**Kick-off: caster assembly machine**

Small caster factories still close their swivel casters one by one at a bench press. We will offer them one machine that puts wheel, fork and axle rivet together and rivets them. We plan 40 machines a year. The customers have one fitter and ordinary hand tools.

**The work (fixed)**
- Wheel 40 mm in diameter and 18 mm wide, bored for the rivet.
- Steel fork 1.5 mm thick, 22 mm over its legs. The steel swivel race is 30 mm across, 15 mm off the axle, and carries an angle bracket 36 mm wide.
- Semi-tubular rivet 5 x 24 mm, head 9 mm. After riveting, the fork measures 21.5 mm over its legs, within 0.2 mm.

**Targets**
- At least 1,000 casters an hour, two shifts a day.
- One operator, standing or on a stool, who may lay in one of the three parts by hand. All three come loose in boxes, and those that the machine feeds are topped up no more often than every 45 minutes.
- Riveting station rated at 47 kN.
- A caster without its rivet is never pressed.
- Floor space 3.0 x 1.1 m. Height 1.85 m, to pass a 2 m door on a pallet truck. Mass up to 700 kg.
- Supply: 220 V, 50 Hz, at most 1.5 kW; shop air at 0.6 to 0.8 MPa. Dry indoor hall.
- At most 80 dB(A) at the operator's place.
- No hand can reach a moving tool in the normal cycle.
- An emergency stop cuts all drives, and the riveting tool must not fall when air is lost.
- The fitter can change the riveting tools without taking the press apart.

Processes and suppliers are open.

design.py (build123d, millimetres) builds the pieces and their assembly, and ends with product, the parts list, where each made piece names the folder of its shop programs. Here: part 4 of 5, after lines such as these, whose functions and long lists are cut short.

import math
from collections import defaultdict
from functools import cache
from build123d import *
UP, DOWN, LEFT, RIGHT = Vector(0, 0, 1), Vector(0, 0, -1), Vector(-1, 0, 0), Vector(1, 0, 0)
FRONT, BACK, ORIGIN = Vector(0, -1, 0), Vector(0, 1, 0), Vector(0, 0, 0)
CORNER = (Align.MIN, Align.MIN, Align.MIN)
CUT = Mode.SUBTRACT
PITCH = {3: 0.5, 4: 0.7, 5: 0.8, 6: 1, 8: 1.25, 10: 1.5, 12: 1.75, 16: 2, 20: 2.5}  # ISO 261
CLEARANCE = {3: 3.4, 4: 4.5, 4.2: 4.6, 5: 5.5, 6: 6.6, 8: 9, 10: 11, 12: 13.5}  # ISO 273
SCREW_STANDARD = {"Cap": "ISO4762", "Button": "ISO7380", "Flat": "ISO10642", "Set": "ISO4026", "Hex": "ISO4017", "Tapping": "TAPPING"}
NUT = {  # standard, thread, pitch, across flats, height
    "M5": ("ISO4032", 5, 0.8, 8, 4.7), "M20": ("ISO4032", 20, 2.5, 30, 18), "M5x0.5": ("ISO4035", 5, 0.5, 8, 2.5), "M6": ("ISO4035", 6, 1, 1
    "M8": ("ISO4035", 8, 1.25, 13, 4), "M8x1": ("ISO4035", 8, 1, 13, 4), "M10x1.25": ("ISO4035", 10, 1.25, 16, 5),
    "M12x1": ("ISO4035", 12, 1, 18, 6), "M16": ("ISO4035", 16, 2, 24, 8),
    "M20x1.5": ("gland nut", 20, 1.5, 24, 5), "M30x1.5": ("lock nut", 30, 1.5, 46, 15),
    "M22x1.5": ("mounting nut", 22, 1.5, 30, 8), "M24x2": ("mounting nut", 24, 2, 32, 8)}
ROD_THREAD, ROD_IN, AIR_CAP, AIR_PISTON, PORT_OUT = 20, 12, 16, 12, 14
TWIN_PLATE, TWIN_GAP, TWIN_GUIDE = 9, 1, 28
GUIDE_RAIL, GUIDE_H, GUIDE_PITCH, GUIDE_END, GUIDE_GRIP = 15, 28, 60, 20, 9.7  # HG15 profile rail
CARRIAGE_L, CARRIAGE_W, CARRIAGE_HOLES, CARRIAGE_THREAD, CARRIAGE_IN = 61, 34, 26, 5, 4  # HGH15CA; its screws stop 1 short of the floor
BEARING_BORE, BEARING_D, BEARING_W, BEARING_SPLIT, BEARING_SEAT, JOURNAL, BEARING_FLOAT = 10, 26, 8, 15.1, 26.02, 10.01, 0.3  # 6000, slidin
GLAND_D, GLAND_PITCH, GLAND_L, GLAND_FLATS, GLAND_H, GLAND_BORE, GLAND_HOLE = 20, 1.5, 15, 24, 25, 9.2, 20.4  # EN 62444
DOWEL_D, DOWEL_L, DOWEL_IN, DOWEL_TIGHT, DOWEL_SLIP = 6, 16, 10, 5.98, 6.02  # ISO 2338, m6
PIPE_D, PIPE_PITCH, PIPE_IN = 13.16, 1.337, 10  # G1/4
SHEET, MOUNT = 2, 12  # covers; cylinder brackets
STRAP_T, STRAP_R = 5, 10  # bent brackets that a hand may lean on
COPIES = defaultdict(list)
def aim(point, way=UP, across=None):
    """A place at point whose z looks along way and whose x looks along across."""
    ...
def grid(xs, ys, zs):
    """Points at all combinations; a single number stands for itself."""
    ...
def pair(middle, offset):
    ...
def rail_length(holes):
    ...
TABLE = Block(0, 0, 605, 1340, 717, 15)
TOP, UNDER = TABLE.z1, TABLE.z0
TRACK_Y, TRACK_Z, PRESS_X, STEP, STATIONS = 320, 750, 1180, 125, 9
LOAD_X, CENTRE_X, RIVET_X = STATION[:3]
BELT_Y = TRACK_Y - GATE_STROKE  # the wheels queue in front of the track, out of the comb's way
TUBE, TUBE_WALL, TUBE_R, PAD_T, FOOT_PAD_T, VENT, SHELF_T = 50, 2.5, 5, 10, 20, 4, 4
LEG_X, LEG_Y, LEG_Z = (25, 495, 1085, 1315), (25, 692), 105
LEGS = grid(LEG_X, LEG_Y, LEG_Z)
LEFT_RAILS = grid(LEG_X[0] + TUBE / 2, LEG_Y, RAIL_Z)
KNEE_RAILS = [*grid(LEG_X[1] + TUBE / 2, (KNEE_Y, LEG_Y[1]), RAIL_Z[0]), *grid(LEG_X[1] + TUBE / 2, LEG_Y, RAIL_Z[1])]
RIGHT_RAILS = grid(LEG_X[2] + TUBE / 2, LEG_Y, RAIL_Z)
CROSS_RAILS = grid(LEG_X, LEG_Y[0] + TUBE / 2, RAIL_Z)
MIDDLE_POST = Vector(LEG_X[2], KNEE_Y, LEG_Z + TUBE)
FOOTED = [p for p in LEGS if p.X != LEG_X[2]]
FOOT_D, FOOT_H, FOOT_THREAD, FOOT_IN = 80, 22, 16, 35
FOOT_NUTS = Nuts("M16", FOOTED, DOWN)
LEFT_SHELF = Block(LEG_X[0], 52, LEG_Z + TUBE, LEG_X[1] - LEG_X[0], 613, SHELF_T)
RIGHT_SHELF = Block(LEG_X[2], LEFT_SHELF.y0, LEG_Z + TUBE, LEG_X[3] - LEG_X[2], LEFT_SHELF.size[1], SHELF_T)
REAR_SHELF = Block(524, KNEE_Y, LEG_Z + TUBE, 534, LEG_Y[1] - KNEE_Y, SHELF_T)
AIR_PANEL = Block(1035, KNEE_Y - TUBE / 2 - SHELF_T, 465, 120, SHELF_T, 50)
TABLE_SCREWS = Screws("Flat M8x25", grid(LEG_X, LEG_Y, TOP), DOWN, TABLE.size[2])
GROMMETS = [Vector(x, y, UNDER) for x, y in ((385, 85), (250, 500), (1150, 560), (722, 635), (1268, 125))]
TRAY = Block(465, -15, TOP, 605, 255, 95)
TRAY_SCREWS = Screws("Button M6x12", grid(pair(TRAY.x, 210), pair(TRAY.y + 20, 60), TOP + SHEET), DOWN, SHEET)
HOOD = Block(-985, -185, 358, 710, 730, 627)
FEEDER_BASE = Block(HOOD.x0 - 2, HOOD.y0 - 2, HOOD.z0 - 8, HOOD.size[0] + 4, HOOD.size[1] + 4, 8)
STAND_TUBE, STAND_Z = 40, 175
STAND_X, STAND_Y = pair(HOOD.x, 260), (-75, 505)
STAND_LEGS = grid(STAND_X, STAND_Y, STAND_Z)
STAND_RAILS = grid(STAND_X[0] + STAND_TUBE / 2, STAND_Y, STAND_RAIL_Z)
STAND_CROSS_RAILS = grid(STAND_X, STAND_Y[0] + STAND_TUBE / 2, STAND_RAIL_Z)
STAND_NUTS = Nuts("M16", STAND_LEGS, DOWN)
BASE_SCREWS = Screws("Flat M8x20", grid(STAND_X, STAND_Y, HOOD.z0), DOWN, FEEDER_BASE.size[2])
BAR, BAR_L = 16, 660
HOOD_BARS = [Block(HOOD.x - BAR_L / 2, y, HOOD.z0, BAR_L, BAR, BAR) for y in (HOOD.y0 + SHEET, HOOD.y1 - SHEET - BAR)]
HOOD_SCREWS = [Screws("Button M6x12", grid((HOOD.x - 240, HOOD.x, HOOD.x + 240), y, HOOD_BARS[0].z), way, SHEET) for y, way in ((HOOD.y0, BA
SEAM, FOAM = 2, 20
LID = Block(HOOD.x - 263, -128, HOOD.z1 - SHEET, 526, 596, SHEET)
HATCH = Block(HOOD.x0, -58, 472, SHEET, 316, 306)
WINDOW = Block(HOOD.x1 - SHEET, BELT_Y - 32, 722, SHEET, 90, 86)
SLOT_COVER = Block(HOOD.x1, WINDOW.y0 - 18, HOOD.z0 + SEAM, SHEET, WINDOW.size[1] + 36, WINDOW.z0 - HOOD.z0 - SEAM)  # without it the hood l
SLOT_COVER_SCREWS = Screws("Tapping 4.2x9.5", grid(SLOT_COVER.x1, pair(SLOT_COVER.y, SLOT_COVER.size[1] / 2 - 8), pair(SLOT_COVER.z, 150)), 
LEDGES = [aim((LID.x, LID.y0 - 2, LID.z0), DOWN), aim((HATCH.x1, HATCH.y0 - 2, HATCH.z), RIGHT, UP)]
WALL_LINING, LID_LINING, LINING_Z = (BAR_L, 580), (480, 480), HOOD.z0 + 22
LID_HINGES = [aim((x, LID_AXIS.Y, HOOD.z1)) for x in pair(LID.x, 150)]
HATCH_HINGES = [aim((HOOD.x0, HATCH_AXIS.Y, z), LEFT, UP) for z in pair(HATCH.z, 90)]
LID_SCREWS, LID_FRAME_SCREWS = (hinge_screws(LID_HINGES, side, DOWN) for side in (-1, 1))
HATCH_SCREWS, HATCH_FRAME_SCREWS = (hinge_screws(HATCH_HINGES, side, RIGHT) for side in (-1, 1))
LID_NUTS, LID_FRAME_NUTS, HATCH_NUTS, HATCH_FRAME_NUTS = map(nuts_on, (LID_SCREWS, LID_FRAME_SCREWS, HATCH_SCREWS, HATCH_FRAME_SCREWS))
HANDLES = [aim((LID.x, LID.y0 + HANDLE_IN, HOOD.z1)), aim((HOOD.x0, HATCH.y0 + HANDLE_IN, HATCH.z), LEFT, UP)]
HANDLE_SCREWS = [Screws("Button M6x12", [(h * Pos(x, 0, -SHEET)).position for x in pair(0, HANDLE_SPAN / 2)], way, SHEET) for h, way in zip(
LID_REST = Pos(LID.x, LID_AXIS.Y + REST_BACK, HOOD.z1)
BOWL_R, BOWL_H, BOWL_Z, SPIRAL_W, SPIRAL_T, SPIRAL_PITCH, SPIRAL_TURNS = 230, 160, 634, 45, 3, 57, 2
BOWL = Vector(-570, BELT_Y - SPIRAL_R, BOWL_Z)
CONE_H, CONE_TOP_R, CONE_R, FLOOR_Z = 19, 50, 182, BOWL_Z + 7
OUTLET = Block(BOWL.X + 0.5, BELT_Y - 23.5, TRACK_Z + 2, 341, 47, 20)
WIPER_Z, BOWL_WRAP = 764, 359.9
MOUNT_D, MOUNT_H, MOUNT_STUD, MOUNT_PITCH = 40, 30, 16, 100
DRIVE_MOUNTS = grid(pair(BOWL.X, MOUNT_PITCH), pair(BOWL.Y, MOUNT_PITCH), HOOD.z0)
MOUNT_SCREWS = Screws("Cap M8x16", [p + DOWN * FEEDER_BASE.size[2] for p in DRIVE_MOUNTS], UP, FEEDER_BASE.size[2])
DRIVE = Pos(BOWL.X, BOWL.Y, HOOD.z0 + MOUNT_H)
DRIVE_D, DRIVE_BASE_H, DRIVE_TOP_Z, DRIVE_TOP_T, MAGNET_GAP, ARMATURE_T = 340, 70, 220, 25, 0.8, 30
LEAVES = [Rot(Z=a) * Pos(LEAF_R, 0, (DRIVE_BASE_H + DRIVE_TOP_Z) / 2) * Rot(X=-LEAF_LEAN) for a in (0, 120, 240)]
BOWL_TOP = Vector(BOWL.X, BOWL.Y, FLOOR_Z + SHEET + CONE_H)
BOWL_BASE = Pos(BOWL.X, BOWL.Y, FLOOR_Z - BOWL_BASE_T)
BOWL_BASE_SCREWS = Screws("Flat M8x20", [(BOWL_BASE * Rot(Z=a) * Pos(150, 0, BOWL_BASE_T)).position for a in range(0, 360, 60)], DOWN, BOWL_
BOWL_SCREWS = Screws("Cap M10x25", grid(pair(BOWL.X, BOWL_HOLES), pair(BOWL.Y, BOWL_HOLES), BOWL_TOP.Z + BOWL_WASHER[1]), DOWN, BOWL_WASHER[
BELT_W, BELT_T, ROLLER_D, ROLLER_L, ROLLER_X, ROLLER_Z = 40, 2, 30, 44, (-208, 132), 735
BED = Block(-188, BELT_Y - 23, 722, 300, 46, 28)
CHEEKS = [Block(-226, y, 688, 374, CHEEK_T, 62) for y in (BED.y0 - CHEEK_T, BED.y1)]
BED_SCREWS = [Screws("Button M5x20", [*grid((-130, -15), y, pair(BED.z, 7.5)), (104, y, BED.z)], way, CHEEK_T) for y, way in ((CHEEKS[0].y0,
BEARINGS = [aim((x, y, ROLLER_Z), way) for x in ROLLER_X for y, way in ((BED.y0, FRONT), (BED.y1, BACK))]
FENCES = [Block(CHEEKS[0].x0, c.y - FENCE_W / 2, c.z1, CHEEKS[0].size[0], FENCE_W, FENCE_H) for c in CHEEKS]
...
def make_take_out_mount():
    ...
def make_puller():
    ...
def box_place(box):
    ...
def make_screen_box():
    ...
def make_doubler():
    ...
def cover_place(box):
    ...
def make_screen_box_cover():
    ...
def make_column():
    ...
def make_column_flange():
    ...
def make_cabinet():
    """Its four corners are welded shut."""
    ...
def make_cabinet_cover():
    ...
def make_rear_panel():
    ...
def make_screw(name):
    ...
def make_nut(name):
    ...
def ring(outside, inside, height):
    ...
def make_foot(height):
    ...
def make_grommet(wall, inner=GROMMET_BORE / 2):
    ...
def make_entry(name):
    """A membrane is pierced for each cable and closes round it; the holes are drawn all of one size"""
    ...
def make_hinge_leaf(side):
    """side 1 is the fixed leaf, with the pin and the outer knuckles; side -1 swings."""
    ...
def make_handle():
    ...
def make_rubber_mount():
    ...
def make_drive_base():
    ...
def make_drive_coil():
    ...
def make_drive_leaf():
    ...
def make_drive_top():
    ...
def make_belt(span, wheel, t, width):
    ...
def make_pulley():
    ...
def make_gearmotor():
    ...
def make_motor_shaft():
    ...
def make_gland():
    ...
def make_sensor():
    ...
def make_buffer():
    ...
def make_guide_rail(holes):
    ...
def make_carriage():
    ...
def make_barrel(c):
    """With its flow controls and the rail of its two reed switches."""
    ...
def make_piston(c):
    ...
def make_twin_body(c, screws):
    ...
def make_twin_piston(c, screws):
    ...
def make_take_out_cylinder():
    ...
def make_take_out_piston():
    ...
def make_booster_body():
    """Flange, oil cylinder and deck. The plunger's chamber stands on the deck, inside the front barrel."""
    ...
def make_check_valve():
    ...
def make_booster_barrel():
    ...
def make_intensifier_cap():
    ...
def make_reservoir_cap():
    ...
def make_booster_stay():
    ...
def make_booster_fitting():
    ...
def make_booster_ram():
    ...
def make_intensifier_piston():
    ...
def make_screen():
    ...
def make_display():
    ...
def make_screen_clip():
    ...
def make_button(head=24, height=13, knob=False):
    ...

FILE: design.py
def make_lamp():
    r = LAMP_D / 2
    with BuildPart() as p:
        turned([(0, -16), (BUTTON_D / 2, -16), (BUTTON_D / 2, 0), (r - 1, 0), (r - 1, 8, 3), (14, 12), (14, 60), (10, 66), (10, 82), (r - 4, 92, 6), (r, 125), (r - 0.5, 125.5), (r, 126), (r, LAMP_H, 5), (0, LAMP_H)])
        boss([(0, -KNUCKLE_T / 2, KNUCKLE_Z)], BACK, KNUCKLE_D, KNUCKLE_T)  # it folds down here for shipping
        boss([(0, -KNUCKLE_T / 2, KNUCKLE_Z)], BACK, 10, 0.8, CUT)
    return p.part


def make_isolator():
    length, width, height = ISOLATOR.size
    with BuildPart() as p:
        along_z(rectangle(0, length, 0, width, 5), 0, height)
        along_z(rectangle(-ISOLATOR_LUG, length + ISOLATOR_LUG, *pair(width / 2, ISOLATOR_LUG / 2), 3), 0, STRAP_T)
        boss([(length / 2, width / 2, height)], UP, ISOLATOR_KNOB, 10)
        along_z(rectangle(*pair(length / 2, 4), *pair(width / 2, ISOLATOR_KNOB / 2 - 2), 2), height, 22)
        hexagon([local(ISOLATOR.at, lead, BACK)[0] for lead in ISOLATOR_LEADS], BACK, GLAND_FLATS, GLAND_H)
        clearance(ISOLATOR.at, ISOLATOR_SCREWS)
    return p.part


def make_din_rail():
    with BuildPart() as p:
        top, web = DIN_W / 2, 13.5
        side = [(web, 0), (web, DIN_H - 1), (top, DIN_H - 1), (top, DIN_H), (web - 1, DIN_H), (web - 1, 1)]
        along_x(outline([*side, *[(-y, z) for y, z in reversed(side)]]), -DIN_L / 2, DIN_L)
        boss(grid(pair(0, DIN_HOLES), 0, 0), UP, CLEARANCE[5], 1, CUT)
    return p.part


def make_device(name):
    """It clips onto the rail's flanges."""
    width, height, depth = DEVICES[name][2:]
    with BuildPart() as p:
        along_x(outline([(-height / 2, 3), (height / 2, 3), (height / 2, 0.7 * depth), (22, 0.7 * depth), (22, depth), (-22, depth), (-22, 0.7 * depth), (-height / 2, 0.7 * depth)]), -width / 2, width)
        slab(pair(0, width), pair(0, DIN_W / 2), (0, DIN_H), CUT)
    return p.part


def device_place(name):
    return DIN_RAILS[DEVICES[name][0]] * Pos(X=DEVICES[name][1])

def make_duct(length):
    with BuildPart() as p:
        along_x(outline([(-DUCT / 2, 0), (DUCT / 2, 0), (DUCT / 2, DUCT), (DUCT / 2 - SHEET, DUCT), (DUCT / 2 - SHEET, SHEET), (SHEET - DUCT / 2, SHEET), (SHEET - DUCT / 2, DUCT), (-DUCT / 2, DUCT)]), -length / 2, length)
        with Locations(*grid(range(-length // 2 + 10, length // 2, 25), 0, DUCT)):
            Box(6, DUCT, DUCT, mode=CUT)
        boss(grid(pair(0, length / 2 - 25), 0, 0), UP, CLEARANCE[5], SHEET, CUT)
    return p.part


def make_case(room, passing=(), threaded=(), knob=0):
    with BuildPart() as p:
        along_z(rectangle(0, room.size[0], 0, room.size[1], 3), 0, room.size[2])
        if knob:
            boss([(room.size[0] / 2, room.size[1] / 2, room.size[2])], UP, knob, knob / 2)
        clearance(room.at, *passing)
        tapped(room.at, *threaded)
    return p.part


def make_speed_panel():
    with BuildPart() as p:
        along_z(rectangle(*pair(0, SPEED_BOX.size[0] / 2), *pair(0, SPEED_BOX.size[1] / 2), 3), 0, 3)
        boss([(0, -50, 3)], UP, 18, 8)
    return p.part


def make_valve():
    """On its manifold, with both coils and their plug to the back."""
    width, length, height = VALVE_SIZE
    with BuildPart() as p:
        slab(pair(0, width / 2), (0, length), (0, height))
        slab(pair(0, width / 2), (length - 35, length - 5), (height, 2 * height))
        boss(grid(0, VALVE_PORTS, height), UP, 12, PORT_OUT)
    return p.part


def make_air_unit():
    length, width, height = AIR_UNIT.size
    bowls = grid(pair(length / 2, AIR_BOWLS), width / 2, 0)
    with BuildPart() as p:
        Box(length, width, height, align=CORNER)
        boss(bowls, DOWN, *AIR_BOWL)
        fillet(p.edges().group_by(Axis.Z)[0], 12)
        with Locations(*[b + DOWN * AIR_BOWL[1] / 2 for b in bowls]), PolarLocations(AIR_BOWL[0] / 2, 6, 30):  # the windows of the bowls' guards
            Box(4, 9, AIR_BOWL[1] / 2, mode=CUT)
        boss([b + UP * height for b in bowls], UP, 36, 35)
        boss([(length / 2 - AIR_BOWLS, 0, height / 2)], FRONT, 42, 20)
        tapped(AIR_UNIT.at, AIR_UNIT_SCREWS)
    return p.part


def make_regulator(room, gauge, screws=REGULATOR_SCREWS):
    length, width, height = room.size
    with BuildPart() as p:
        along_z(rectangle(0, length, 0, width, 5), 0, height)
        boss([(length / 2, 0, gauge / 2 + 1)], FRONT, gauge, 18)
        boss([(length / 2, -18, gauge / 2 + 1)], BACK, gauge - 8, 2, CUT)
        tapped(room.at, screws)
    return p.part


def threads(at, *sets):
    """The tapped holes that screws find in the bought unit at `at`; a tuple (set, count) gives the first few of a set."""
    found = []
    for s, count in (s if isinstance(s, tuple) else (s, None) for s in sets):
        for point in s.points[:count]:
            start, way = local(at, point + s.way * s.grip, s.way)
            found.append(thread(False, s.d, PITCH[s.d], start, start + way * (s.length - s.grip + 2 * PITCH[s.d])))
    return found


def thread(male, d, pitch, start, end):
    return {"male": male, "d": d, "pitch": pitch, "from": [round(v, 3) for v in start], "to": [round(v, 3) for v in end]}


def stud(d, pitch, low, high, male=True):
    return [thread(male, d, pitch, (0, 0, low), (0, 0, high))]


def copies(piece, places):
    return [(p if isinstance(p, Location) else Pos(p)) * piece for p in places]


def screws(name):
    return copies(make_screw(name), COPIES[name])


def nuts(name):
    return copies(make_nut(name), COPIES[name])


if __name__ == "__main__":
    barrels = [BOOSTER * Pos(0, y, BARREL_Z) for y in (-BARREL_OFFSET, 0)]
    assembly = Compound(children=[
        *copies(make_leg(), [p + UP * FOOT_PAD_T for p in LEGS]),  # Leg
        *copies(make_left_rail(), [aim(p, RIGHT, UP) for p in LEFT_RAILS]),  # Left rail
        *copies(make_knee_rail(), [aim(p, RIGHT, UP) for p in KNEE_RAILS]),  # Knee rail
        *copies(make_right_rail(), [aim(p, RIGHT, UP) for p in RIGHT_RAILS]),  # Right rail
        *copies(make_cross_rail(), [aim(p, BACK, UP) for p in CROSS_RAILS]),  # Cross rail
        Pos(MIDDLE_POST) * make_middle_post(),  # Middle post-1
        *copies(make_foot_pad(), LEGS),  # Foot pad
        *copies(make_top_pad(), grid(LEG_X, LEG_Y, UNDER - PAD_T)),  # Top pad
        *copies(make_foot(LEG_Z + FOOT_IN), [(p.X, p.Y, 0) for p in FOOTED]),  # Levelling foot
        LEFT_SHELF.at * make_left_shelf(),  # Left shelf-1
        RIGHT_SHELF.at * make_right_shelf(),  # Right shelf-1
        REAR_SHELF.at * make_rear_shelf(),  # Rear shelf-1
        AIR_PANEL.at * make_air_panel(),  # Air panel-1
        TABLE.at * make_top_plate(),  # Top plate-1
        *copies(make_grommet(TABLE.size[2]), GROMMETS),  # Table grommet
        TRAY.at * make_tray(),  # Tray-1
        *copies(make_stand_leg(), [p + UP * FOOT_PAD_T for p in STAND_LEGS]),  # Stand leg
        *copies(make_stand_rail(), [aim(p, RIGHT, UP) for p in STAND_RAILS]),  # Stand rail
        *copies(make_stand_cross_rail(), [aim(p, BACK, UP) for p in STAND_CROSS_RAILS]),  # Stand cross rail
        *copies(make_stand_foot_pad(), STAND_LEGS),  # Stand foot pad
        *copies(make_stand_top_pad(), grid(STAND_X, STAND_Y, FEEDER_BASE.z0 - PAD_T)),  # Stand top pad
        *copies(make_foot(STAND_Z + FOOT_IN), grid(STAND_X, STAND_Y, 0)),  # Stand foot
        FEEDER_BASE.at * make_feeder_base(),  # Feeder base-1
        *copies(make_hood_bar(), [b.at for b in HOOD_BARS]),  # Hood bar
        HOOD.at * make_hood(),  # Hood-1
        HOOD.at * make_hatch_side(),  # Hatch side-1
        Pos(WINDOW.x0, HOOD.y0, HOOD.z0) * make_outlet_side(),  # Outlet side-1
        SLOT_COVER.at * make_slot_cover(),  # Slot cover-1
        LID.at * make_lid(),  # Lid-1
        HATCH.at * make_hatch(),  # Hatch-1
        *copies(make_ledge(), LEDGES),  # Ledge
        LID_REST * make_lid_rest(),  # Lid rest-1
        *copies(make_wall_lining(), grid(HOOD.x - BAR_L / 2, (HOOD.y0 + SHEET, HOOD.y1 - SHEET - FOAM), LINING_Z)),  # Wall lining
        Pos(HATCH.x1, HOOD.y0, HOOD.z0) * make_hatch_side_lining(),  # Hatch side lining-1
        Pos(WINDOW.x0 - FOAM, HOOD.y0, HOOD.z0) * make_outlet_side_lining(),  # Outlet side lining-1
        Pos(LID.x, LID.y + 10, LID.z0 - FOAM) * make_lid_lining(),  # Lid lining-1
        *copies(make_hinge_leaf(1), LID_HINGES + HATCH_HINGES),  # Hinge base
        *copies(make_hinge_leaf(-1), LID_HINGES + HATCH_HINGES),  # Hinge leaf
        *copies(make_handle(), HANDLES),  # Handle
        *copies(make_rubber_mount(), DRIVE_MOUNTS),  # Rubber mount
        DRIVE * make_drive_base(),  # Drive base-1
        DRIVE * Pos(Z=DRIVE_BASE_H) * make_drive_coil(),  # Drive coil-1
        *copies(make_drive_leaf(), [DRIVE * leaf for leaf in LEAVES]),  # Drive leaf spring
        DRIVE * make_drive_top(),  # Drive top-1
        BOWL_BASE * make_bowl_base(),  # Bowl base-1
        aim(BOWL_TOP, DOWN) * make_bowl_floor(),  # Bowl floor-1
        Pos(BOWL) * make_bowl_wall(),  # Bowl wall-1
        Pos(BOWL.X, BOWL.Y, FLOOR_Z - SPIRAL_T / 2) * Rot(Z=90) * make_bowl_spiral(),  # Bowl spiral-1
        Pos(BOWL.X, BOWL.Y, WIPER_Z) * make_bowl_wiper(),  # Bowl wiper-1
        OUTLET.at * make_bowl_outlet(),  # Bowl outlet-1
        Pos(BOWL_TOP) * make_bowl_washer(),  # Bowl washer-1
        CHEEKS[0].at * make_front_cheek(),  # Front cheek-1
        CHEEKS[1].at * make_rear_cheek(),  # Rear cheek-1
        BED.at * make_belt_bed(),  # Belt bed-1
        aim((ROLLER_X[0], BELT_Y, ROLLER_Z), BACK, UP) * make_drive_roller(),  # Drive roller-1
        aim((ROLLER_X[1], BELT_Y, ROLLER_Z), BACK, UP) * make_idler_roller(),  # Idler roller-1
        *copies(ring(BEARING_D, BEARING_SPLIT + 0.1, BEARING_W), BEARINGS),  # Bearing outer ring
        *copies(ring(BEARING_SPLIT, BEARING_BORE, BEARING_W), BEARINGS),  # Bearing inner ring
        aim((ROLLER_X[0], BELT_Y, ROLLER_Z), BACK) * make_belt(ROLLER_X[1] - ROLLER_X[0], ROLLER_D, BELT_T, BELT_W),  # Conveyor belt-1
        *copies(make_belt_fence(), [f.at for f in FENCES]),  # Belt fence
        BELT_COVER.at * make_belt_cover(),  # Belt cover-1
        *copies(make_belt_leg(), [b.at for b in BELT_LEGS]),  # Belt leg
        MOTOR_PLATE.at * make_motor_plate(),  # Motor plate-1
        MOTOR_AT * make_gearmotor(),  # Gearmotor-1
        MOTOR_AT * make_motor_shaft(),  # Gearmotor shaft-1
        *copies(make_pulley(), [aim(p, BACK, UP) for p in PULLEYS]),  # Pulley

        aim(PULLEYS[0] + BACK * PULLEY_W / 2, BACK, TIMING_RUN) * make_belt(TIMING_RUN.length, PULLEY_D, TIMING_T, TIMING_W),  # Toothed belt-1
        GUARD * make_belt_guard(),  # Belt guard-1
        GUARD * Pos(Z=GUARD_H) * make_guard_back(),  # Guard back-1
        *copies(ring(SPACER_D, 5.3, GUARD_H - SHEET), [aim(p + FRONT * SHEET, FRONT) for p in GUARD_SCREWS.points]),  # Spacer
        *copies(make_eye_pad(), [b.at for b in EYE_PADS]),  # Eye pad
        *copies(make_eye_bracket(), [b.at for b in EYE_PADS]),  # Eye bracket
        *copies(make_sensor(), SENSORS),  # Sensor
        *copies(make_riser(), [r.at for r in RISERS]),  # Riser
        BEAM.at * make_track_beam(),  # Track beam-1
        ENTRY_RAIL.at * make_entry_rail(),  # Entry rail-1
        LEG_RAIL.at * make_leg_rail(),  # Leg rail-1
        HEAD_RAIL.at * make_head_rail(),  # Head rail-1
        FLANGE_RAIL.at * make_flange_rail(),  # Flange rail-1
        WHEEL_FENCE.at * make_wheel_fence(),  # Wheel fence-1
        *copies(ring(DOWEL_D, 0, DOWEL_L), COPIES["Dowel"]),  # Dowel
        LOADER.at * make_fork_loader(),  # Fork loader-1
        PUSHER * make_fork_pusher(),  # Fork pusher-1
        FORK_POST.at * make_fork_post(),  # Fork post-1
        EYE_PLATE.at * make_fork_eye_plate(),  # Fork eye plate-1
        WINDOW_EYE.at * make_case(WINDOW_EYE, threaded=[WINDOW_EYE_SCREWS]),  # Window eye-1
        SHIELD.at * make_loader_shield(),  # Loader shield-1
        FORK.barrel_at * make_twin_body(FORK, FORK_SCREWS),  # Fork cylinder-1
        FORK.rod_at * make_twin_piston(FORK, PUSHER_SCREWS),  # Fork piston-1
        *copies(make_rail_clip(), [c.at for c in CLIPS]),  # Rail clip
        *copies(make_guide_rail(3), COPIES["Guide rail 160"]),  # Guide rail 160
        *copies(make_guide_rail(4), COPIES["Guide rail 220"]),  # Guide rail 220
        *copies(make_guide_rail(8), COPIES["Guide rail 460"]),  # Guide rail 460
        *copies(make_carriage(), COPIES["Carriage"]),  # Carriage
        CROSS_PLATE.at * make_cross_plate(),  # Cross plate-1
        CARRIER.at * make_carrier(),  # Carrier-1
        BACKBONE.at * make_backbone(),  # Backbone-1
        COMB.at * make_comb(),  # Comb-1
        ENGAGE_LUG.at * make_engage_lug(),  # Engage lug-1
        ENGAGE_MOUNT.at * make_engage_mount(),  # Engage mount-1
        INDEX_LUG.at * make_index_lug(),  # Index lug-1
        INDEX_MOUNT.at * make_index_mount(),  # Index mount-1
        *copies(make_buffer_mount(), [b.at for b in BUFFER_MOUNTS]),  # Buffer mount
        *copies(make_buffer(), BUFFERS),  # Shock absorber
        ENGAGE.barrel_at * make_barrel(ENGAGE),  # Engage cylinder-1
        ENGAGE.rod_at * make_piston(ENGAGE),  # Engage piston-1
        INDEX.barrel_at * make_barrel(INDEX),  # Index cylinder-1
        INDEX.rod_at * make_piston(INDEX),  # Index piston-1
        HOLD.barrel_at * make_barrel(HOLD),  # Hold-down cylinder-1
        HOLD.rod_at * make_piston(HOLD),  # Hold-down piston-1
        PIN.barrel_at * make_barrel(PIN),  # Centring cylinder-1
        PIN.rod_at * make_piston(PIN),  # Centring piston-1
        PILOT.barrel_at * make_barrel(PILOT),  # Pilot cylinder-1
        PILOT.rod_at * make_piston(PILOT),  # Pilot piston-1
        LIFT.barrel_at * make_barrel(LIFT),  # Lifter cylinder-1
        LIFT.rod_at * make_piston(LIFT),  # Lifter piston-1
        PICK.barrel_at * make_barrel(PICK),  # Pick cylinder-1
        PICK.rod_at * make_piston(PICK),  # Pick piston-1
        INSERT.barrel_at * make_barrel(INSERT),  # Insertion cylinder-1
        INSERT.rod_at * make_piston(INSERT),  # Insertion piston-1
        PUSH.barrel_at * make_barrel(PUSH),  # Push cylinder-1
        PUSH.rod_at * make_piston(PUSH),  # Push piston-1
        GATE_POST.at * make_gate_post(),  # Gate post-1
        GATE.barrel_at * make_twin_body(GATE, GATE_SCREWS),  # Gate cylinder-1
        GATE.rod_at * make_twin_piston(GATE, YOKE_SCREWS),  # Gate piston-1
        YOKE.at * make_gate_yoke(),  # Gate yoke-1
        Pos(GATE_PIN_AT) * ring(GATE_PIN[0], 0, GATE_PIN[1]),  # Gate pin-1
        WHEEL_NEST.at * make_wheel_nest(),  # Wheel nest-1
        *copies(make_upright_foot(), [FRONT_UPRIGHT, REAR_UPRIGHT]),  # Upright foot
        *copies(ring(*WASHER), [p + DOWN * WASHER[2] for s in UPRIGHT_SCREWS for p in s.points]),  # Clamping washer
        FRONT_UPRIGHT * make_front_upright(),  # Front upright-1
        FRONT_UPRIGHT * make_front_gusset(),  # Front gusset-1
        REAR_UPRIGHT * make_rear_upright(),  # Rear upright-1
        REAR_UPRIGHT * make_rear_gusset(),  # Rear gusset-1
        HOLD_MOUNT.at * make_hold_mount(),  # Hold mount-1
        HOLD_SLIDE.at * make_hold_slide(),  # Hold slide-1
        ARM.at * make_hold_arm(),  # Hold arm-1
        Pos(CENTRE_X, TRACK_Y, PAD_Z) * make_hold_pad(),  # Hold pad-1
        HOLD_STOP.at * make_hold_stop(),  # Hold stop-1
        *copies(make_pillar(), HANGER_PILLARS[:4] + HEAD_PILLARS),  # Pillar
        *copies(make_lifter_pillar(), HANGER_PILLARS[4:]),  # Lifter pillar
        *copies(make_hanger(), [h.at for h in HANGERS]),  # Hanger
        *copies(make_pin_shank(), [c.load for c in PINS]),  # Pin shank
        *copies(make_centring_pin(), grid((CENTRE_X, RIVET_X), TRACK_Y, PIN_Z)),  # Centring pin
        *copies(make_hopper_half(), [Pos(HOPPER_X, HOPPER.y, HOPPER.z0) * Rot(Z=a) for a in (0, 180)]),  # Hopper half
        HOPPER_FRONT * make_hopper_front(),  # Hopper front-1
        HOPPER_BACK * make_hopper_back(),  # Hopper back-1
        BLADE * make_lifter_blade(),  # Lifter blade-1
        NEST * make_rivet_nest(),  # Rivet nest-1
        ROOF * make_nest_roof(),  # Nest roof-1
        SEPARATOR.at * make_rivet_separator(),  # Rivet separator-1
        *copies(ring(PROBE_D, 0, PROBE_L), [aim(p, RIGHT) for p in (PROBE, NEST_PROBE)]),  # Rivet probe
        PARTING.barrel_at * make_twin_body(PARTING, PARTING_SCREWS),  # Separator cylinder-1
        PARTING.rod_at * make_twin_piston(PARTING, SEPARATOR_SCREWS),  # Separator piston-1
        BOOM.at * make_boom(),  # Boom-1
        BOOM_END.at * make_boom_end(),  # Boom end-1
        PICK_MOUNT.at * make_pick_mount(),  # Pick mount-1
        SADDLE.at * make_saddle(),  # Saddle-1
        INSERT_MOUNT.at * make_insert_mount(),  # Insert mount-1
        INSERT_SLIDE.at * make_insert_slide(),  # Insert slide-1
        HEAD_PLATE.at * make_head_plate(),  # Head plate-1
        HEAD_BLOCK.at * make_head_block(),  # Head block-1
        NOZZLE * make_nozzle(),  # Nozzle-1
        NOZZLE * Pos(Z=MAGNET_Z) * ring(MAGNET_D, MAGNET_BORE, MAGNET_T),  # Ring magnet-1
        NOZZLE * Pos(Z=PUSH_BACK) * make_insertion_rod(),  # Insertion rod-1
        PRESS_BASE.at * make_press_base(),  # Press base-1
        PLATEN.at * make_platen(),  # Platen-1
        CROWN.at * make_crown(),  # Crown-1
        *copies(make_press_post(), POSTS),  # Press post
        *copies(make_bush_housing(), HOUSINGS),  # Bush housing
        *copies(make_guide_bush(), HOUSINGS),  # Guide bush
        ANVIL_BLOCK.at * make_anvil_block(),  # Anvil block-1

        Pos(PRESS_X, TRACK_Y, ANVIL_BLOCK.z1 - TOOL_IN) * make_anvil(),  # Anvil-1
        Pos(PRESS_X, TRACK_Y, PUNCH_Z) * make_punch(),  # Punch-1
        Pos(PRESS_X, TRACK_Y, PLATEN.z0 - HOLDER_L) * make_punch_holder(),  # Punch holder-1
        Pos(PRESS_X, TRACK_Y, PLATEN.z1) * make_ram_coupling(),  # Ram coupling-1
        Pos(PRESS_X, TRACK_Y, PLATEN.z1 + STUD_IN) * make_screw(f"Set screw M{STUD_D}x{PLATEN.size[2] + 2 * STUD_IN}"),  # Ram stud-1
        PRESS_EYE.at * make_press_eye_bracket(),  # Press eye bracket-1
        aim(RIVET_EYE + FRONT * 8, BACK) * ring(RIVET_EYE_D, 0, SENSOR_L),  # Rivet eye-1
        PROBE_BRACKET.at * make_probe_bracket(),  # Probe bracket-1
        Pos(CHECK_PROBE) * ring(CHECK_PROBE_D, 0, SENSOR_L),  # Check probe-1
        BOOSTER * make_booster_body(),  # Booster body-1
        BOOSTER * make_booster_ram(),  # Booster ram-1
        BOOSTER * aim(LIFT_PORT, LEFT) * make_check_valve(),  # Check valve-1
        *copies(ring(TIE_D, 0, DECK_Z - FLANGE_T), [BOOSTER * Pos(p) for p in grid(*[pair(0, TIE_PITCH)] * 2, FLANGE_T)]),  # Booster tie rod
        *copies(make_booster_barrel(), barrels),  # Booster barrel
        barrels[0] * Pos(Z=BARREL_L) * make_intensifier_cap(),  # Intensifier cap-1
        barrels[0] * Pos(Z=BARREL_L - CAP_IN) * make_intensifier_piston(),  # Intensifier piston-1
        barrels[1] * Pos(Z=BARREL_L) * make_reservoir_cap(),  # Reservoir cap-1
        barrels[1] * Pos(Z=BARREL_L / 2) * ring(BARREL_BORE, 0, PISTON_T),  # Reservoir piston-1
        *copies(make_booster_stay(), [barrels[1] * Pos(p) for p in grid(*[pair(0, STAY_PITCH)] * 2, 0)]),  # Booster stay
        *copies(make_booster_fitting(), [b * Pos(Z=BARREL_L + t) for b, t in zip(barrels, (CAP_T / 2, CAP_T))]),  # Booster fitting
        barrels[0] * Pos(-STAY_PITCH, BARREL_OFFSET / 2 - 8, 0) * ring(OIL_GAUGE_D, 0, BARREL_L),  # Oil gauge-1
        CHUTE * make_chute(),  # Chute-1
        CHUTE * make_chute_wall(),  # Chute wall-1
        LINER_AT * make_chute_liner(),  # Chute liner-1
        STRIPPER.at * make_stripper(),  # Stripper-1
        OUT_MOUNT.at * make_take_out_mount(),  # Take out mount-1
        OUT_BODY.at * make_take_out_cylinder(),  # Take-out cylinder-1
        aim((PULLER_X + PULLER_L - OUT_ROD, OUT_Y, OUT_Z), RIGHT) * make_take_out_piston(),  # Take-out piston-1
        aim((PULLER_X, OUT_Y, OUT_Z), RIGHT) * make_puller(),  # Puller-1
        aim((PULLER_X, OUT_Y, OUT_Z), RIGHT) * ring(MAGNET_D, 0, MAGNET_T),  # Magnet-1
        *copies(make_column_flange(), [COLUMN, (COLUMN.X, COLUMN.Y, DESK.z0 - COLLAR_T)]),  # Column flange
        Pos(COLUMN + UP * COLLAR_T) * make_column(),  # Column-1
        box_place(DESK) * make_screen_box(),  # Screen box-1
        DOUBLER.at * make_doubler(),  # Doubler-1
        cover_place(DESK) * make_screen_box_cover(),  # Screen box cover-1
        SCREEN * make_screen(),  # Touchscreen-1
        SCREEN * make_display(),  # Display-1
        *copies(make_screen_clip(), [SCREEN * Rot(Z=a) * Pos(x, SCREEN_BODY[1] / 2, -SHEET) for a in (0, 180) for x in pair(0, 55)]),  # Screen clip
        aim(BUTTONS[0], FRONT) * make_button(knob=True),  # Mode switch-1
        aim(BUTTONS[1], FRONT) * make_button(),  # Start button-1
        aim(BUTTONS[2], FRONT) * make_button(),  # Reset button-1
        aim(BUTTONS[3], FRONT) * make_button(38, 30),  # Stop button-1
        Pos(LAMP) * make_lamp(),  # Signal lamp-1
        box_place(CABINET) * make_cabinet(),  # Cabinet-1
        cover_place(CABINET) * make_cabinet_cover(),  # Cabinet cover-1
        aim(CHUTE_GROMMET, BACK) * make_grommet(SHEET),  # Sheet grommet-1
        ENTRIES["Roof entry"][0] * make_entry("Roof entry"),  # Roof entry-1
        ENTRIES["Left entry"][0] * make_entry("Left entry"),  # Left entry-1
        ENTRIES["Right entry"][0] * make_entry("Right entry"),  # Right entry-1
        ISOLATOR.at * make_isolator(),  # Isolator-1
        *copies(make_screw(f"Cap screw M6x{EARTH_STUD_L}"), [aim(p, -way) for p, way, _ in EARTH_STUDS]),  # Earth stud
        *copies(make_gland(), [aim(p, -way) for p, way, _ in GLANDS]),  # Cable gland
        *copies(make_din_rail(), DIN_RAILS),  # Mounting rail
        device_place("Breaker") * make_device("Breaker"),  # Breaker-1
        device_place("Contactor") * make_device("Contactor"),  # Contactor-1
        device_place("Power supply") * make_device("Power supply"),  # Power supply-1
        device_place("Safety relay") * make_device("Safety relay"),  # Safety relay-1
        device_place("PLC") * make_device("PLC"),  # PLC-1
        device_place("Terminal block") * make_device("Terminal block"),  # Terminal block-1
        DUCTS[0] * make_duct(DUCT_L[0]),  # Upright duct-1
        DUCTS[1] * make_duct(DUCT_L[1]),  # Floor duct-1
        INNER_DUCT * make_duct(DIN_L),  # Inner duct-1
        SPLASH.at * make_rear_panel(),  # Rear panel-1
        SPEED_BOX.at * make_case(SPEED_BOX, threaded=[SPEED_BOX_SCREWS]),  # Speed controller-1
        Pos(SPEED_BOX.x, SPEED_BOX.y, SPEED_BOX.z1) * make_speed_panel(),  # Speed controller panel-1
        FEED_BOX.at * make_case(FEED_BOX, threaded=[FEED_BOX_SCREWS], knob=24),  # Bowl controller-1
        MANIFOLD.at * make_case(MANIFOLD, passing=[MANIFOLD_SCREWS]),  # Valve manifold-1
        *copies(make_valve(), grid(VALVE_X, MANIFOLD.y0, MANIFOLD.z1)),  # Valve
        *copies(ring(12, 6, 14), [aim(p, FRONT) for p in grid(VALVE_X, MANIFOLD.y0, MANIFOLD.z)]),  # Valve fitting
        PRESS_VALVES[0].at * make_case(PRESS_VALVES[0], passing=[PRESS_VALVE_SCREWS]),  # Approach valve-1
        PRESS_VALVES[1].at * make_case(PRESS_VALVES[1], passing=[PRESS_VALVE_SCREWS]),  # Power valve-1
        DISTRIBUTOR.at * make_case(DISTRIBUTOR, passing=[DISTRIBUTOR_SCREWS]),  # Dump valve-1
        AIR_UNIT.at * make_air_unit(),  # Air unit-1
        REGULATOR.at * make_regulator(REGULATOR, 54),  # Press regulator-1
        APPROACH_REGULATOR.at * make_regulator(APPROACH_REGULATOR, 30),  # Approach regulator-1
        PILOT_REGULATOR.at * make_regulator(PILOT_REGULATOR, 30, PILOT_REGULATOR_SCREWS),  # Pilot regulator-1
        *screws("Button screw M4x6"),  # Button screw M4x6
        *screws("Button screw M4x16"),  # Button screw M4x16
        *screws("Button screw M5x10"),  # Button screw M5x10
        *screws("Button screw M5x16"),  # Button screw M5x16
        *screws("Button screw M5x20"),  # Button screw M5x20
        *screws("Button screw M5x35"),  # Button screw M5x35
        *screws("Button screw M5x40"),  # Button screw M5x40
        *screws("Button screw M6x12"),  # Button screw M6x12
        *screws("Cap screw M3x25"),  # Cap screw M3x25
        *screws("Cap screw M4x12"),  # Cap screw M4x12
        *screws("Cap screw M4x16"),  # Cap screw M4x16
        *screws("Cap screw M4x20"),  # Cap screw M4x20
        *screws("Cap screw M4x25"),  # Cap screw M4x25
        *screws("Cap screw M4x30"),  # Cap screw M4x30
        *screws("Cap screw M4x40"),  # Cap screw M4x40
        *screws("Cap screw M4x60"),  # Cap screw M4x60
        *screws("Cap screw M5x20"),  # Cap screw M5x20
        *screws("Cap screw M5x25"),  # Cap screw M5x25
        *screws("Cap screw M5x30"),  # Cap screw M5x30
        *screws("Cap screw M6x20"),  # Cap screw M6x20
        *screws("Cap screw M6x25"),  # Cap screw M6x25
        *screws("Cap screw M6x30"),  # Cap screw M6x30
        *screws("Cap screw M6x35"),  # Cap screw M6x35
        *screws("Cap screw M8x16"),  # Cap screw M8x16
        *screws("Cap screw M8x30"),  # Cap screw M8x30
        *screws("Cap screw M8x120"),  # Cap screw M8x120
        *screws("Cap screw M10x25"),  # Cap screw M10x25
        *screws("Cap screw M10x35"),  # Cap screw M10x35
        *screws("Cap screw M10x40"),  # Cap screw M10x40
        *screws("Cap screw M12x55"),  # Cap screw M12x55
        *screws("Flat screw M5x16"),  # Flat screw M5x16
        *screws("Flat screw M5x25"),  # Flat screw M5x25
        *screws("Flat screw M8x20"),  # Flat screw M8x20
        *screws("Flat screw M8x25"),  # Flat screw M8x25
        *screws("Hex screw M8x55"),  # Hex screw M8x55
        *screws("Hex screw M8x70"),  # Hex screw M8x70
        *nuts("Nut M5"),  # Nut M5
        *nuts("Nut M5x0.5"),  # Nut M5x0.5
        *nuts("Nut M6"),  # Nut M6
        *nuts("Nut M8"),  # Nut M8
        *nuts("Nut M8x1"),  # Nut M8x1
        *nuts("Nut M10x1.25"),  # Nut M10x1.25
        *nuts("Nut M12x1"),  # Nut M12x1
        *nuts("Nut M16"),  # Nut M16
        *nuts("Nut M20"),  # Nut M20
        *nuts("Nut M20x1.5"),  # Nut M20x1.5
        *nuts("Nut M22x1.5"),  # Nut M22x1.5
        *nuts("Nut M24x2"),  # Nut M24x2
        *nuts("Nut M30x1.5"),  # Nut M30x1.5
        *screws("Set screw M4x6"),  # Set screw M4x6
        *screws("Set screw M6x10"),  # Set screw M6x10
        *screws("Tapping screw 4.2x9.5"),  # Tapping screw 4.2x9.5
    ])

    def each(piece, numbers):
        return [f"{piece}-{k}" for k in (range(1, numbers + 1) if isinstance(numbers, int) else numbers)]

    def one(*pieces):
        return [f"{piece}-1" for piece in pieces]

    def named(*sets):
        return [name for s in sets for name in s.names]

    # ------------------------------------------------------------ pieces
    BLUE, ORANGE, PALE_ORANGE, BLACK, GREY = "#3d8edb paint", "#e8681c paint", "#e58a3e paint", "blackened steel", "#dcdce2 paint"
    made = [
        ("mild steel S235", BLUE, "Leg, Left rail, Knee rail, Right rail, Cross rail, Middle post, Foot pad, Top pad, Left shelf, Right shelf, Rear shelf, Air panel, Top plate"),
        ("mild steel S235", "#3d78b8 paint", "Stand leg, Stand rail, Stand cross rail, Stand foot pad, Stand top pad"),
        ("mild steel S235", PALE_ORANGE, "Feeder base, Hood bar"),
        ("mild steel S235", ORANGE, "Belt leg, Motor plate, Eye pad, Gate post, Upright foot, Front upright, Front gusset, Rear upright, Rear gusset, Hold mount, Hold arm, Boom, Boom end, Insert mount, "
         "Hopper half, Hopper front, Hopper back"),
        ("mild steel S235", BLACK, "Head rail, Flange rail, Wheel fence"),
        ("mild steel S235", "zinc steel", "Rail clip, Bowl washer, Gate yoke, Doubler, Fork eye plate"),
        ("structural steel S355", ORANGE, "Eye bracket, Press eye bracket"),
        ("structural steel S355", PALE_ORANGE, "Lid rest"),
        ("structural steel S355", "zinc steel", "Probe bracket"),
        ("steel DC01", PALE_ORANGE, "Hood, Hatch side, Outlet side, Slot cover, Lid, Hatch, Ledge"),
        ("steel DC01", ORANGE, "Tray, Belt guard, Guard back, Chute, Chute wall, Rear panel"),
        ("steel DC01", GREY, "Screen box, Screen box cover"),
        ("steel DC01", BLUE, "Cabinet, Cabinet cover"),
        ("foam", "dark grey foam", "Wall lining, Hatch side lining, Outlet side lining, Lid lining"),
        ("acrylic", "clear", "Loader shield"),
        ("HDPE", "white plastic", "Chute liner"),
        ("stainless steel 304", "stainless steel", "Bowl base, Bowl floor, Bowl wall, Bowl spiral, Bowl wiper, Bowl outlet, Belt cover, Nest roof, Column, Column flange, Insertion rod"),  # the rod must not follow the magnet
        ("aluminium 6061-T6", "aluminium", "Front cheek, Rear cheek, Belt bed, Belt fence, Riser, Track beam, Cross plate, Carrier, Backbone, Engage lug, Engage mount, Index lug, Index mount, Buffer mount, "
         "Hold slide, Hold stop, Hanger, Lifter blade, Rivet nest, Pick mount, Saddle, Insert slide, Head plate, Head block, Nozzle, Stripper, Take out mount, Puller, Pillar, "
         "Lifter pillar, Rivet separator, Fork pusher, Fork post, Wheel nest"),
        ("wear steel 450 HB", BLACK, "Entry rail, Leg rail, Comb"),
        ("steel C45", BLACK, "Press base, Platen, Crown, Anvil block, Ram coupling, Fork loader"),
        ("steel C45", "steel", "Drive roller, Idler roller, Hold pad, Pin shank, Bush housing, Punch holder"),
        ("hardened shaft steel", "chrome", "Press post"),
        ("phosphor bronze", "bronze", "Guide bush"),
        ("tool steel O1", "steel", "Anvil, Punch, Centring pin")]
    pieces = {name: {"folder": name.lower().replace(" ", "_"), "material": material, "finish": finish} for material, finish, names in made for name in names.split(", ")}
    pieces["Press post"]["threads"] = [
        *stud(POST_THREAD, PITCH[POST_THREAD], -POST_FOOT, -POST_PILOT_L - POST_RELIEF),
        *stud(POST_THREAD, PITCH[POST_THREAD], CROWN.z1 - PRESS_BASE.z1 - POST_RELIEF, CROWN.z0 - PRESS_BASE.z1 + POST_HEAD)]

    def plan(piece, at, point, way, d, pitch, depth):
        start, way = local(at, point, way)
        pieces[piece].setdefault("threads", []).append(thread(False, d, pitch, start, start + way * depth))

    for piece, at, c in (("Engage lug", ENGAGE_LUG.at, ENGAGE), ("Index lug", INDEX_LUG.at, INDEX), ("Hold slide", HOLD_SLIDE.at, HOLD), ("Pin shank", Pos(PIN.load), PIN), ("Lifter blade", BLADE, LIFT),
                         ("Saddle", SADDLE.at, PICK), ("Insert slide", INSERT_SLIDE.at, INSERT), ("Insertion rod", NOZZLE * Pos(Z=PUSH_BACK), PUSH)):
        plan(piece, at, c.load, c.way, c.thread, c.pitch, ROD_IN + 2)
    plan("Buffer mount", BUFFER_MOUNTS[0].at, (BUFFER_MOUNTS[0].x0, INDEX_Y, CARRIER.z), RIGHT, BUFFER_D, BUFFER_PITCH, MOUNT)
    plan("Boom end", BOOM_END.at, PICK_BUFFER, BACK, BUFFER_D, BUFFER_PITCH, MOUNT)
    plan("Boom end", BOOM_END.at, PICK_STOP, BACK, PICK_STOP_BOLT.d, PITCH[PICK_STOP_BOLT.d], MOUNT)
    plan("Rivet separator", SEPARATOR.at, (SEPARATOR.x1, PROBE.Y, PROBE.Z), LEFT, PROBE_D, PROBE_PITCH, SEPARATOR.x1 - PROBE.X)
    plan("Rivet nest", NEST, (HOPPER_X + BLADE_T / 2, NEST_PROBE.Y, NEST_PROBE.Z), LEFT, PROBE_D, PROBE_PITCH, (BLADE_T - SLOT_W) / 2)
    plan("Pick mount", PICK_MOUNT.at, HOME_BUFFER, BACK, BUFFER_D, BUFFER_PITCH, MOUNT)
    plan("Ram coupling", Pos(), ORIGIN, UP, STUD_D, PITCH[STUD_D], STUD_IN + 2 * PITCH[STUD_D])
    plan("Ram coupling", Pos(), (0, 0, COUPLING_L), DOWN, RAM_THREAD, RAM_PITCH, RAM_IN + 2 * RAM_PITCH)
    for p in POSTS:
        plan("Press base", PRESS_BASE.at, p + DOWN * (POST_PILOT_L + 1), DOWN, POST_THREAD, PITCH[POST_THREAD], PRESS_BASE.size[2] - POST_PILOT_L - 1)
    plan("Hold stop", HOLD_STOP.at, (CENTRE_X, HOLD_SLIDE.y, HOLD_STOP.z1), DOWN, HOLD_STOP_BOLT.d, PITCH[HOLD_STOP_BOLT.d], HOLD_STOP.size[2])
    plan("Puller", Pos(), (0, 0, PULLER_L), DOWN, OUT_ROD, PITCH[OUT_ROD], OUT_ROD + 2)

    def buy(piece, name, finish, grams=None, tapped_holes=(), material=None):
        pieces[piece] = {"bought": name, "finish": finish, **({"grams": grams} if grams else {}), **({"threads": list(tapped_holes)} if tapped_holes else {}), **({"material": material} if material else {})}

    for name in COPIES:
        kind, size = name.split()[0], name.split()[-1]
        if "screw" in name:
            buy(name, f"{SCREW_STANDARD[kind]} {size}", BLACK if kind in ("Cap", "Set") else "zinc steel")
        elif kind == "Nut":
            standard, d, pitch, _, height = NUT[size]
            buy(name, f"{standard} {size}", BLACK if size in ("M20", "M30x1.5") else "zinc steel", None, [] if standard.startswith("ISO") else stud(d, pitch, 0, height, False))
    CYLINDERS = (ENGAGE, INDEX, HOLD, PIN, PILOT, LIFT, PICK, INSERT, PUSH)
    for c in CYLINDERS:
        name = f"air cylinder {c.bore} x {c.stroke}, double acting, with flow controls and two reed switches 24 V"
        buy(f"{c.name} cylinder", name, "aluminium", round(0.25 * c.bore ** 2 + 0.025 * c.bore * c.stroke), stud(c.nose, c.nose_pitch, 0, c.nose_l))
        buy(f"{c.name} piston", name, "chrome", round(0.006 * c.rod_d ** 2 * (c.length + c.end)), stud(c.thread, c.pitch, c.end - ROD_THREAD, c.end))
    for c, load_screws in ((GATE, YOKE_SCREWS), (FORK, PUSHER_SCREWS), (PARTING, SEPARATOR_SCREWS)):
        name = f"twin-rod air cylinder {c.bore} x {c.stroke} with flow controls and two reed switches 24 V"
        buy(f"{c.name} cylinder", name, "aluminium", round(0.002 * c.width * c.t * c.length))
        buy(f"{c.name} piston", name, "chrome", round(0.003 * c.width * c.t * TWIN_PLATE + 0.012 * c.rod_d ** 2 * c.length), threads(c.rod_at, load_screws))
    COMPACT = "compact air cylinder 20 x 100 with flow controls and two reed switches 24 V"
    buy("Take-out cylinder", COMPACT, "aluminium", 290, threads(OUT_BODY.at, OUT_SCREWS))
    buy("Take-out piston", COMPACT, "chrome", 70, stud(OUT_ROD, PITCH[OUT_ROD], 0, 16))
    GUIDE = "profile rail guide HG15"
    for holes in (3, 4, 8):
        buy(f"Guide rail {rail_length(holes)}", GUIDE, "steel", round(1.45 * rail_length(holes)))
    buy("Carriage", GUIDE, "steel", 180, [thread(False, 4, PITCH[4], p, p + DOWN * CARRIAGE_THREAD) for p in grid(*[pair(0, CARRIAGE_HOLES / 2)] * 2, GUIDE_H)])
    BOOST = f"air-over-oil booster cylinder {RAM_BORE} x {PRESS_STROKE}, power stroke {POWER_STROKE}, 5 t, side by side, with two reed switches 24 V"
    buy("Booster body", BOOST, BLACK, 26000, [*threads(BOOSTER, BOOSTER_SCREWS), thread(False, PIPE_D, PIPE_PITCH, LIFT_PORT, LIFT_PORT + RIGHT * (PIPE_IN + 3))])
    buy("Check valve", "pilot-operated check valve G1/4 with manual bleed", "chrome", 70, stud(PIPE_D, PIPE_PITCH, -PIPE_IN, 0))
    buy("Booster ram", BOOST, "chrome", 2900, stud(RAM_THREAD, RAM_PITCH, RAM_TIP, RAM_TIP + RAM_THREAD_L))
    for piece, finish, grams in (("Booster tie rod", "chrome", 400), ("Booster barrel", "#e4e6ec paint", 2100), ("Intensifier cap", BLACK, 850), ("Intensifier piston", "steel", 1300), ("Reservoir cap", BLACK, 1800),
                                 ("Reservoir piston", "aluminium", 800), ("Booster stay", "chrome", 330), ("Booster fitting", "chrome", 90), ("Oil gauge", "grey plastic", 60)):
        buy(piece, BOOST, finish, grams)
    VIBRATOR = "electromagnetic vibration actuator for bowls, 340 across, 220 V 350 W"
    buy("Drive base", VIBRATOR, "grey paint", 38000, [thread(False, 8, PITCH[8], p, p + UP * (MOUNT_STUD + 4)) for p in grid(*[pair(0, MOUNT_PITCH)] * 2, 0)])
    buy("Drive coil", VIBRATOR, "copper", 6500)
    buy("Drive leaf spring", VIBRATOR, BLACK, 330, material="spring steel")
    buy("Drive top", VIBRATOR, "aluminium", 8500, threads(DRIVE, BOWL_SCREWS, BOWL_BASE_SCREWS))
    buy("Rubber mount", "rubber mount 40 x 30 M8, stud and socket", "black rubber", 70, threads(Pos(DRIVE_MOUNTS[0]), (MOUNT_SCREWS, 1)) + stud(8, PITCH[8], MOUNT_H, MOUNT_H + MOUNT_STUD))
    for piece, z in (("Levelling foot", LEG_Z), ("Stand foot", STAND_Z)):
        buy(piece, f"levelling foot 80, M16 x {z + FOOT_IN - FOOT_H - 8}", "chrome", 300 + z, stud(FOOT_THREAD, PITCH[FOOT_THREAD], FOOT_H + 8, z + FOOT_IN))
    for piece in ("Hinge base", "Hinge leaf"):
        buy(piece, "torque hinge 75 x 60, zinc, adjustable up to 7 N m", "black paint", 70)
    buy("Handle", "bridge handle 102, M6", "#d8222a plastic", 45, threads(HANDLES[0], HANDLE_SCREWS[0]))
    for piece in ("Bearing outer ring", "Bearing inner ring"):
        buy(piece, "BEARING 6000", "steel")
    GEARMOTOR = "induction gear motor 220 V 25 W, 15 to 1, 90 rpm"
    buy("Gearmotor", GEARMOTOR, "#9a9aa0 paint", 2300, threads(MOTOR_AT, MOTOR_SCREWS))
    buy("Gearmotor shaft", GEARMOTOR, "steel", 35)
    buy("Pulley", f"toothed pulley HTD 5M, {PULLEY_TEETH} teeth, bore 10", "aluminium", 35, [thread(False, 4, PITCH[4], (BEARING_BORE / 2, 0, PULLEY_W + PULLEY_HUB / 2), (11, 0, PULLEY_W + PULLEY_HUB / 2))])
    buy("Toothed belt", f"toothed belt HTD {TIMING_L}-5M-{TIMING_W}", "black rubber", 15, material="rubber")
    buy("Spacer", f"spacer tube {SPACER_D} x 5.3 x {GUARD_H - SHEET:g}", "zinc steel", 7)
    buy("Conveyor belt", "endless elastic conveyor belt 40 x 2, 750 long", "dark green rubber", 70, material="rubber")  # stretched by 4 % onto its rollers
    buy("Sensor", "photoelectric sensor M12, diffuse with background suppression, 24 V PNP", "chrome", 30, stud(SENSOR_D, 1, 0, SENSOR_L))
    buy("Rivet eye", "laser sensor M8, diffuse with background suppression, 24 V PNP", "chrome", 20, stud(RIVET_EYE_D, 1, 0, SENSOR_L))
    buy("Rivet probe", "inductive sensor M5, range 1.5, 24 V PNP", "chrome", 4, stud(PROBE_D, PROBE_PITCH, 0, PROBE_L))
    buy("Check probe", "inductive sensor M8, flush, range 2, 24 V PNP", "chrome", 15, stud(CHECK_PROBE_D, 1, 0, SENSOR_L))
    buy("Window eye", "photoelectric area sensor, diffuse with background suppression, band of 40, 24 V PNP", "black plastic", 25, threads(WINDOW_EYE.at, WINDOW_EYE_SCREWS))
    buy("Dowel", f"ISO2338 {DOWEL_D}x{DOWEL_L}", "steel")
    buy("Shock absorber", "shock absorber M12 x 1 with stop collar", BLACK, 35, stud(BUFFER_D, BUFFER_PITCH, 0, BUFFER_L))
    buy("Gate pin", f"hardened dowel pin {GATE_PIN[0]} x {GATE_PIN[1]}, m6, ISO 8734", "steel", 5.4)
    buy("Clamping washer", "hardened clamping washer 23 x 8.4 x 4, DIN 6340", BLACK, 11)
    buy("Ram stud", f"ROD M{STUD_D}x{PLATEN.size[2] + 2 * STUD_IN:g}", BLACK)
    buy("Magnet", f"MAGNET {MAGNET_D}x{MAGNET_T}", "chrome")
    buy("Ring magnet", f"ring magnet {MAGNET_D} x {MAGNET_BORE} x {MAGNET_T}, NdFeB", "chrome", 3.2)
    buy("Cable gland", "cable gland M20 x 1.5 with strain relief, long thread, for cords of 6 to 12", "grey plastic", 12, stud(GLAND_D, GLAND_PITCH, -GLAND_L, 0))
    buy("Table grommet", "grommet 50 for 15 plate", "black rubber", 15, material="rubber")
    buy("Sheet grommet", "grommet 50 for 2 sheet", "black rubber", 9, material="rubber")
    for piece, (_, count, _) in ENTRIES.items():
        buy(piece, f"cable entry grommet 50 with {count} membranes and strain relief, IP65", "grey rubber", 20, material="rubber")
    for piece, finish, grams in (("Touchscreen", "#1c2030 plastic", 560), ("Display", "white plastic", 40), ("Screen clip", "zinc steel", 6)):  # it is sold with its clips, whose screws press on the box from behind
        buy(piece, "touchscreen 7 inch 24 V 8 W", finish, grams)
    for piece, name, finish in (("Mode switch", "selector switch 22 mm 24 V", "black plastic"), ("Start button", "push button 22 mm green 24 V", "#14806a plastic"), ("Reset button", "push button 22 mm yellow, two contacts, 24 V", "#e0b020 plastic"),
                                ("Stop button", "emergency stop button 22 mm, two channels, 24 V", "#d42030 plastic")):
        buy(piece, name, finish, 60, stud(BUTTON_D, 1.5, -BUTTON_BACK, 0))
    buy("Signal lamp", "signal lamp, three colours, LED 24 V 3 W", "white plastic", 220, stud(BUTTON_D, 1.5, -16, 0))
    buy("Isolator", "isolator switch in a case with two cable glands, IP65, lockable, two poles, 230 V 20 A", "grey plastic", 260)
    buy("Earth stud", "earth stud M6, serrated under its head", "brass", 7, stud(6, PITCH[6], -EARTH_STUD_L, 0))
    buy("Mounting rail", "top-hat rail 35 x 7.5 x 300", "zinc steel", 100)
    for piece, name, finish, grams in (
            ("Breaker", "circuit breaker two poles 230 V C10, rail clip", "white plastic", 220), ("Contactor", "contactor 230 V 9 A with mirror contact, coil 24 V, rail clip", "grey plastic", 350),
            ("Power supply", "power supply 230 V to 24 V 5 A, fused, rail clip", "aluminium", 600), ("Safety relay", "safety relay two channels 24 V, with monitored manual reset, feedback loop and status output, rail clip", "yellow plastic", 190),
            ("PLC", "slim PLC 24 V, 48 inputs, 48 transistor outputs, on plugs at its front, rail clip", "#d8d4c8 plastic", 350), ("Terminal block", "terminal strip, 48 three-level terminals, 144 ways with earth terminals, rail clip", "grey plastic", 850)):
        buy(piece, name, finish, grams)
    buy("Upright duct", "slotted wiring duct 40 x 40 x 370", "#b4b4bc plastic", 130)
    buy("Floor duct", "slotted wiring duct 40 x 40 x 140", "#b4b4bc plastic", 50)
    buy("Inner duct", f"slotted wiring duct 40 x 40 x {DIN_L}", "#b4b4bc plastic", 105)
    buy("Speed controller", "motor speed controller 220 V 25 W, fused, with run input", "black plastic", 400, threads(SPEED_BOX.at, SPEED_BOX_SCREWS))
    buy("Speed controller panel", "motor speed controller 220 V 25 W, fused, with run input", "white plastic", 30)
    buy("Bowl controller", "vibratory feeder controller 220 V 5 A, fused, with run input", "#b8401c paint", 1200, threads(FEED_BOX.at, FEED_BOX_SCREWS))
    ISLAND = f"valve manifold, {VALVES} valves 5/3, centre exhausted, with two solenoids 24 V 2.5 W, G1/8"
    buy("Valve manifold", ISLAND, "aluminium", 880)
    buy("Valve", ISLAND, "black plastic", 160)
    buy("Valve fitting", ISLAND, "#d8d840 plastic", 8)
    buy("Approach valve", "5/3 solenoid valve G1/2, centre exhausted, 24 V 4 W", "#2a2a2e paint", 700)
    buy("Power valve", "5/2 solenoid valve G1/2, 24 V 4 W", "#2a2a2e paint", 600)
    buy("Dump valve", "3/2 soft-start and dump valve G3/8 with pressure switch, 24 V 4 W", "black paint", 380)
    buy("Air unit", "lockable valve, filter-regulator and lubricator G1/2, 10 bar", "#c4c0b4 paint", 1300, threads(AIR_UNIT.at, AIR_UNIT_SCREWS))
    buy("Press regulator", "pressure regulator G1/2 with gauge", "chrome", 450, threads(REGULATOR.at, (REGULATOR_SCREWS, 2)))
    buy("Approach regulator", "manifold pressure regulator G1/4 with gauge and through port", "chrome", 180, threads(APPROACH_REGULATOR.at, REGULATOR_SCREWS)[2:])
    buy("Pilot regulator", "relieving pressure regulator G1/8 with gauge and return flow, 0.5 to 2 bar", "chrome", 180, threads(PILOT_REGULATOR.at, PILOT_REGULATOR_SCREWS))

    # ------------------------------------------------------------ what moves
    def piston(c):
        return [c.rod, *c.lock_nut.names]

    bodies = {
        "frame": one("Top plate"),
        "lid": [*one("Lid", "Lid lining", "Handle"), *each("Hinge leaf", 2), *named(LID_SCREWS, LID_NUTS, HANDLE_SCREWS[0])],
        "hatch": ["Hatch-1", "Handle-2", *each("Hinge leaf", (3, 4)), *named(HATCH_SCREWS, HATCH_NUTS, HANDLE_SCREWS[1])],
        "bowl": [*one("Drive top", "Bowl base", "Bowl floor", "Bowl wall", "Bowl spiral", "Bowl wiper", "Bowl outlet", "Bowl washer"), *named(BOWL_BASE_SCREWS, BOWL_SCREWS)],
        "motor shaft": ["Gearmotor shaft-1", "Pulley-1", PULLEY_SCREWS.names[0]],
        "drive roller": ["Drive roller-1", "Pulley-2", PULLEY_SCREWS.names[1], *each("Bearing inner ring", 2)],
        "idler roller": ["Idler roller-1", *each("Bearing inner ring", (3, 4))],
        "gate": [*one("Gate piston", "Gate yoke", "Gate pin"), *YOKE_SCREWS.names],
        "cross slide": [*one("Cross plate", "Engage lug", "Index mount"), *piston(ENGAGE), INDEX.barrel, INDEX_GUIDE.rail, *CROSS_GUIDES[0].carriages, *CROSS_GUIDES[1].carriages, *each("Buffer mount", 2), *each("Shock absorber", 2),
                        *named(*CROSS_SCREWS, INDEX_GUIDE.screws, ENGAGE_LUG_SCREWS, INDEX_MOUNT_SCREWS, BUFFER_MOUNT_SCREWS, INDEX.nose_nut, *BUFFER_NUTS[:2])],
        "comb": [*one("Carrier", "Backbone", "Comb", "Index lug"), *piston(INDEX), *INDEX_GUIDE.carriages, *named(CARRIER_SCREWS, BACKBONE_SCREWS, COMB_SCREWS, INDEX_LUG_SCREWS, *BACKBONE_DOWELS)],
        "hold-down arm": [*one("Hold slide", "Hold arm", "Hold pad"), *piston(HOLD), *HOLD_GUIDE.carriages, *named(HOLD_SLIDE_SCREWS, ARM_SCREWS, PAD_SCREW)],
        "centring pin": [*one("Pin shank", "Centring pin"), *piston(PIN), *PIN_SCREWS[0].names],
        "pilot pin": ["Pin shank-2", "Centring pin-2", *piston(PILOT), *PIN_SCREWS[1].names],
        "fork pusher": [FORK.rod, "Fork pusher-1", *PUSHER_SCREWS.names],
        "rivet separator": [PARTING.rod, *one("Rivet separator", "Rivet probe"), *named(SEPARATOR_SCREWS, PROBE_NUT)],
        "lifter": ["Lifter blade-1", *piston(LIFT)],
        "saddle": [*one("Saddle", "Insert mount"), *piston(PICK), *PICK_GUIDE.carriages, INSERT_GUIDE.rail, INSERT.barrel, *named(SADDLE_SCREWS, INSERT_GUIDE.screws, INSERT_MOUNT_SCREWS, INSERT.nose_nut)],
        "insertion head": [*one("Insert slide", "Head plate", "Head block", "Nozzle", "Ring magnet"), *each("Pillar", (5, 6)), *piston(INSERT), *INSERT_GUIDE.carriages, PUSH.barrel,
                           *named(INSERT_SLIDE_SCREWS, HEAD_PLATE_SCREWS, HEAD_PILLAR_SCREWS, HEAD_BLOCK_SCREWS, NOZZLE_SCREWS)],
        "insertion rod": ["Insertion rod-1", *piston(PUSH)],
        "ram": [*one("Booster ram", "Ram coupling", "Ram stud", "Platen", "Punch holder", "Punch"), *each("Bush housing", 4), *each("Guide bush", 4), *named(PUNCH_SCREW, RAM_NUT)],
        "intensifier": one("Intensifier piston"),
        "puller": [*one("Take-out piston", "Puller", "Magnet"), *OUT_NUT.names]}

    AIR_BAR, AIR_BAR_MOST, REGULATED = 6, 8, {"pilot": 1}
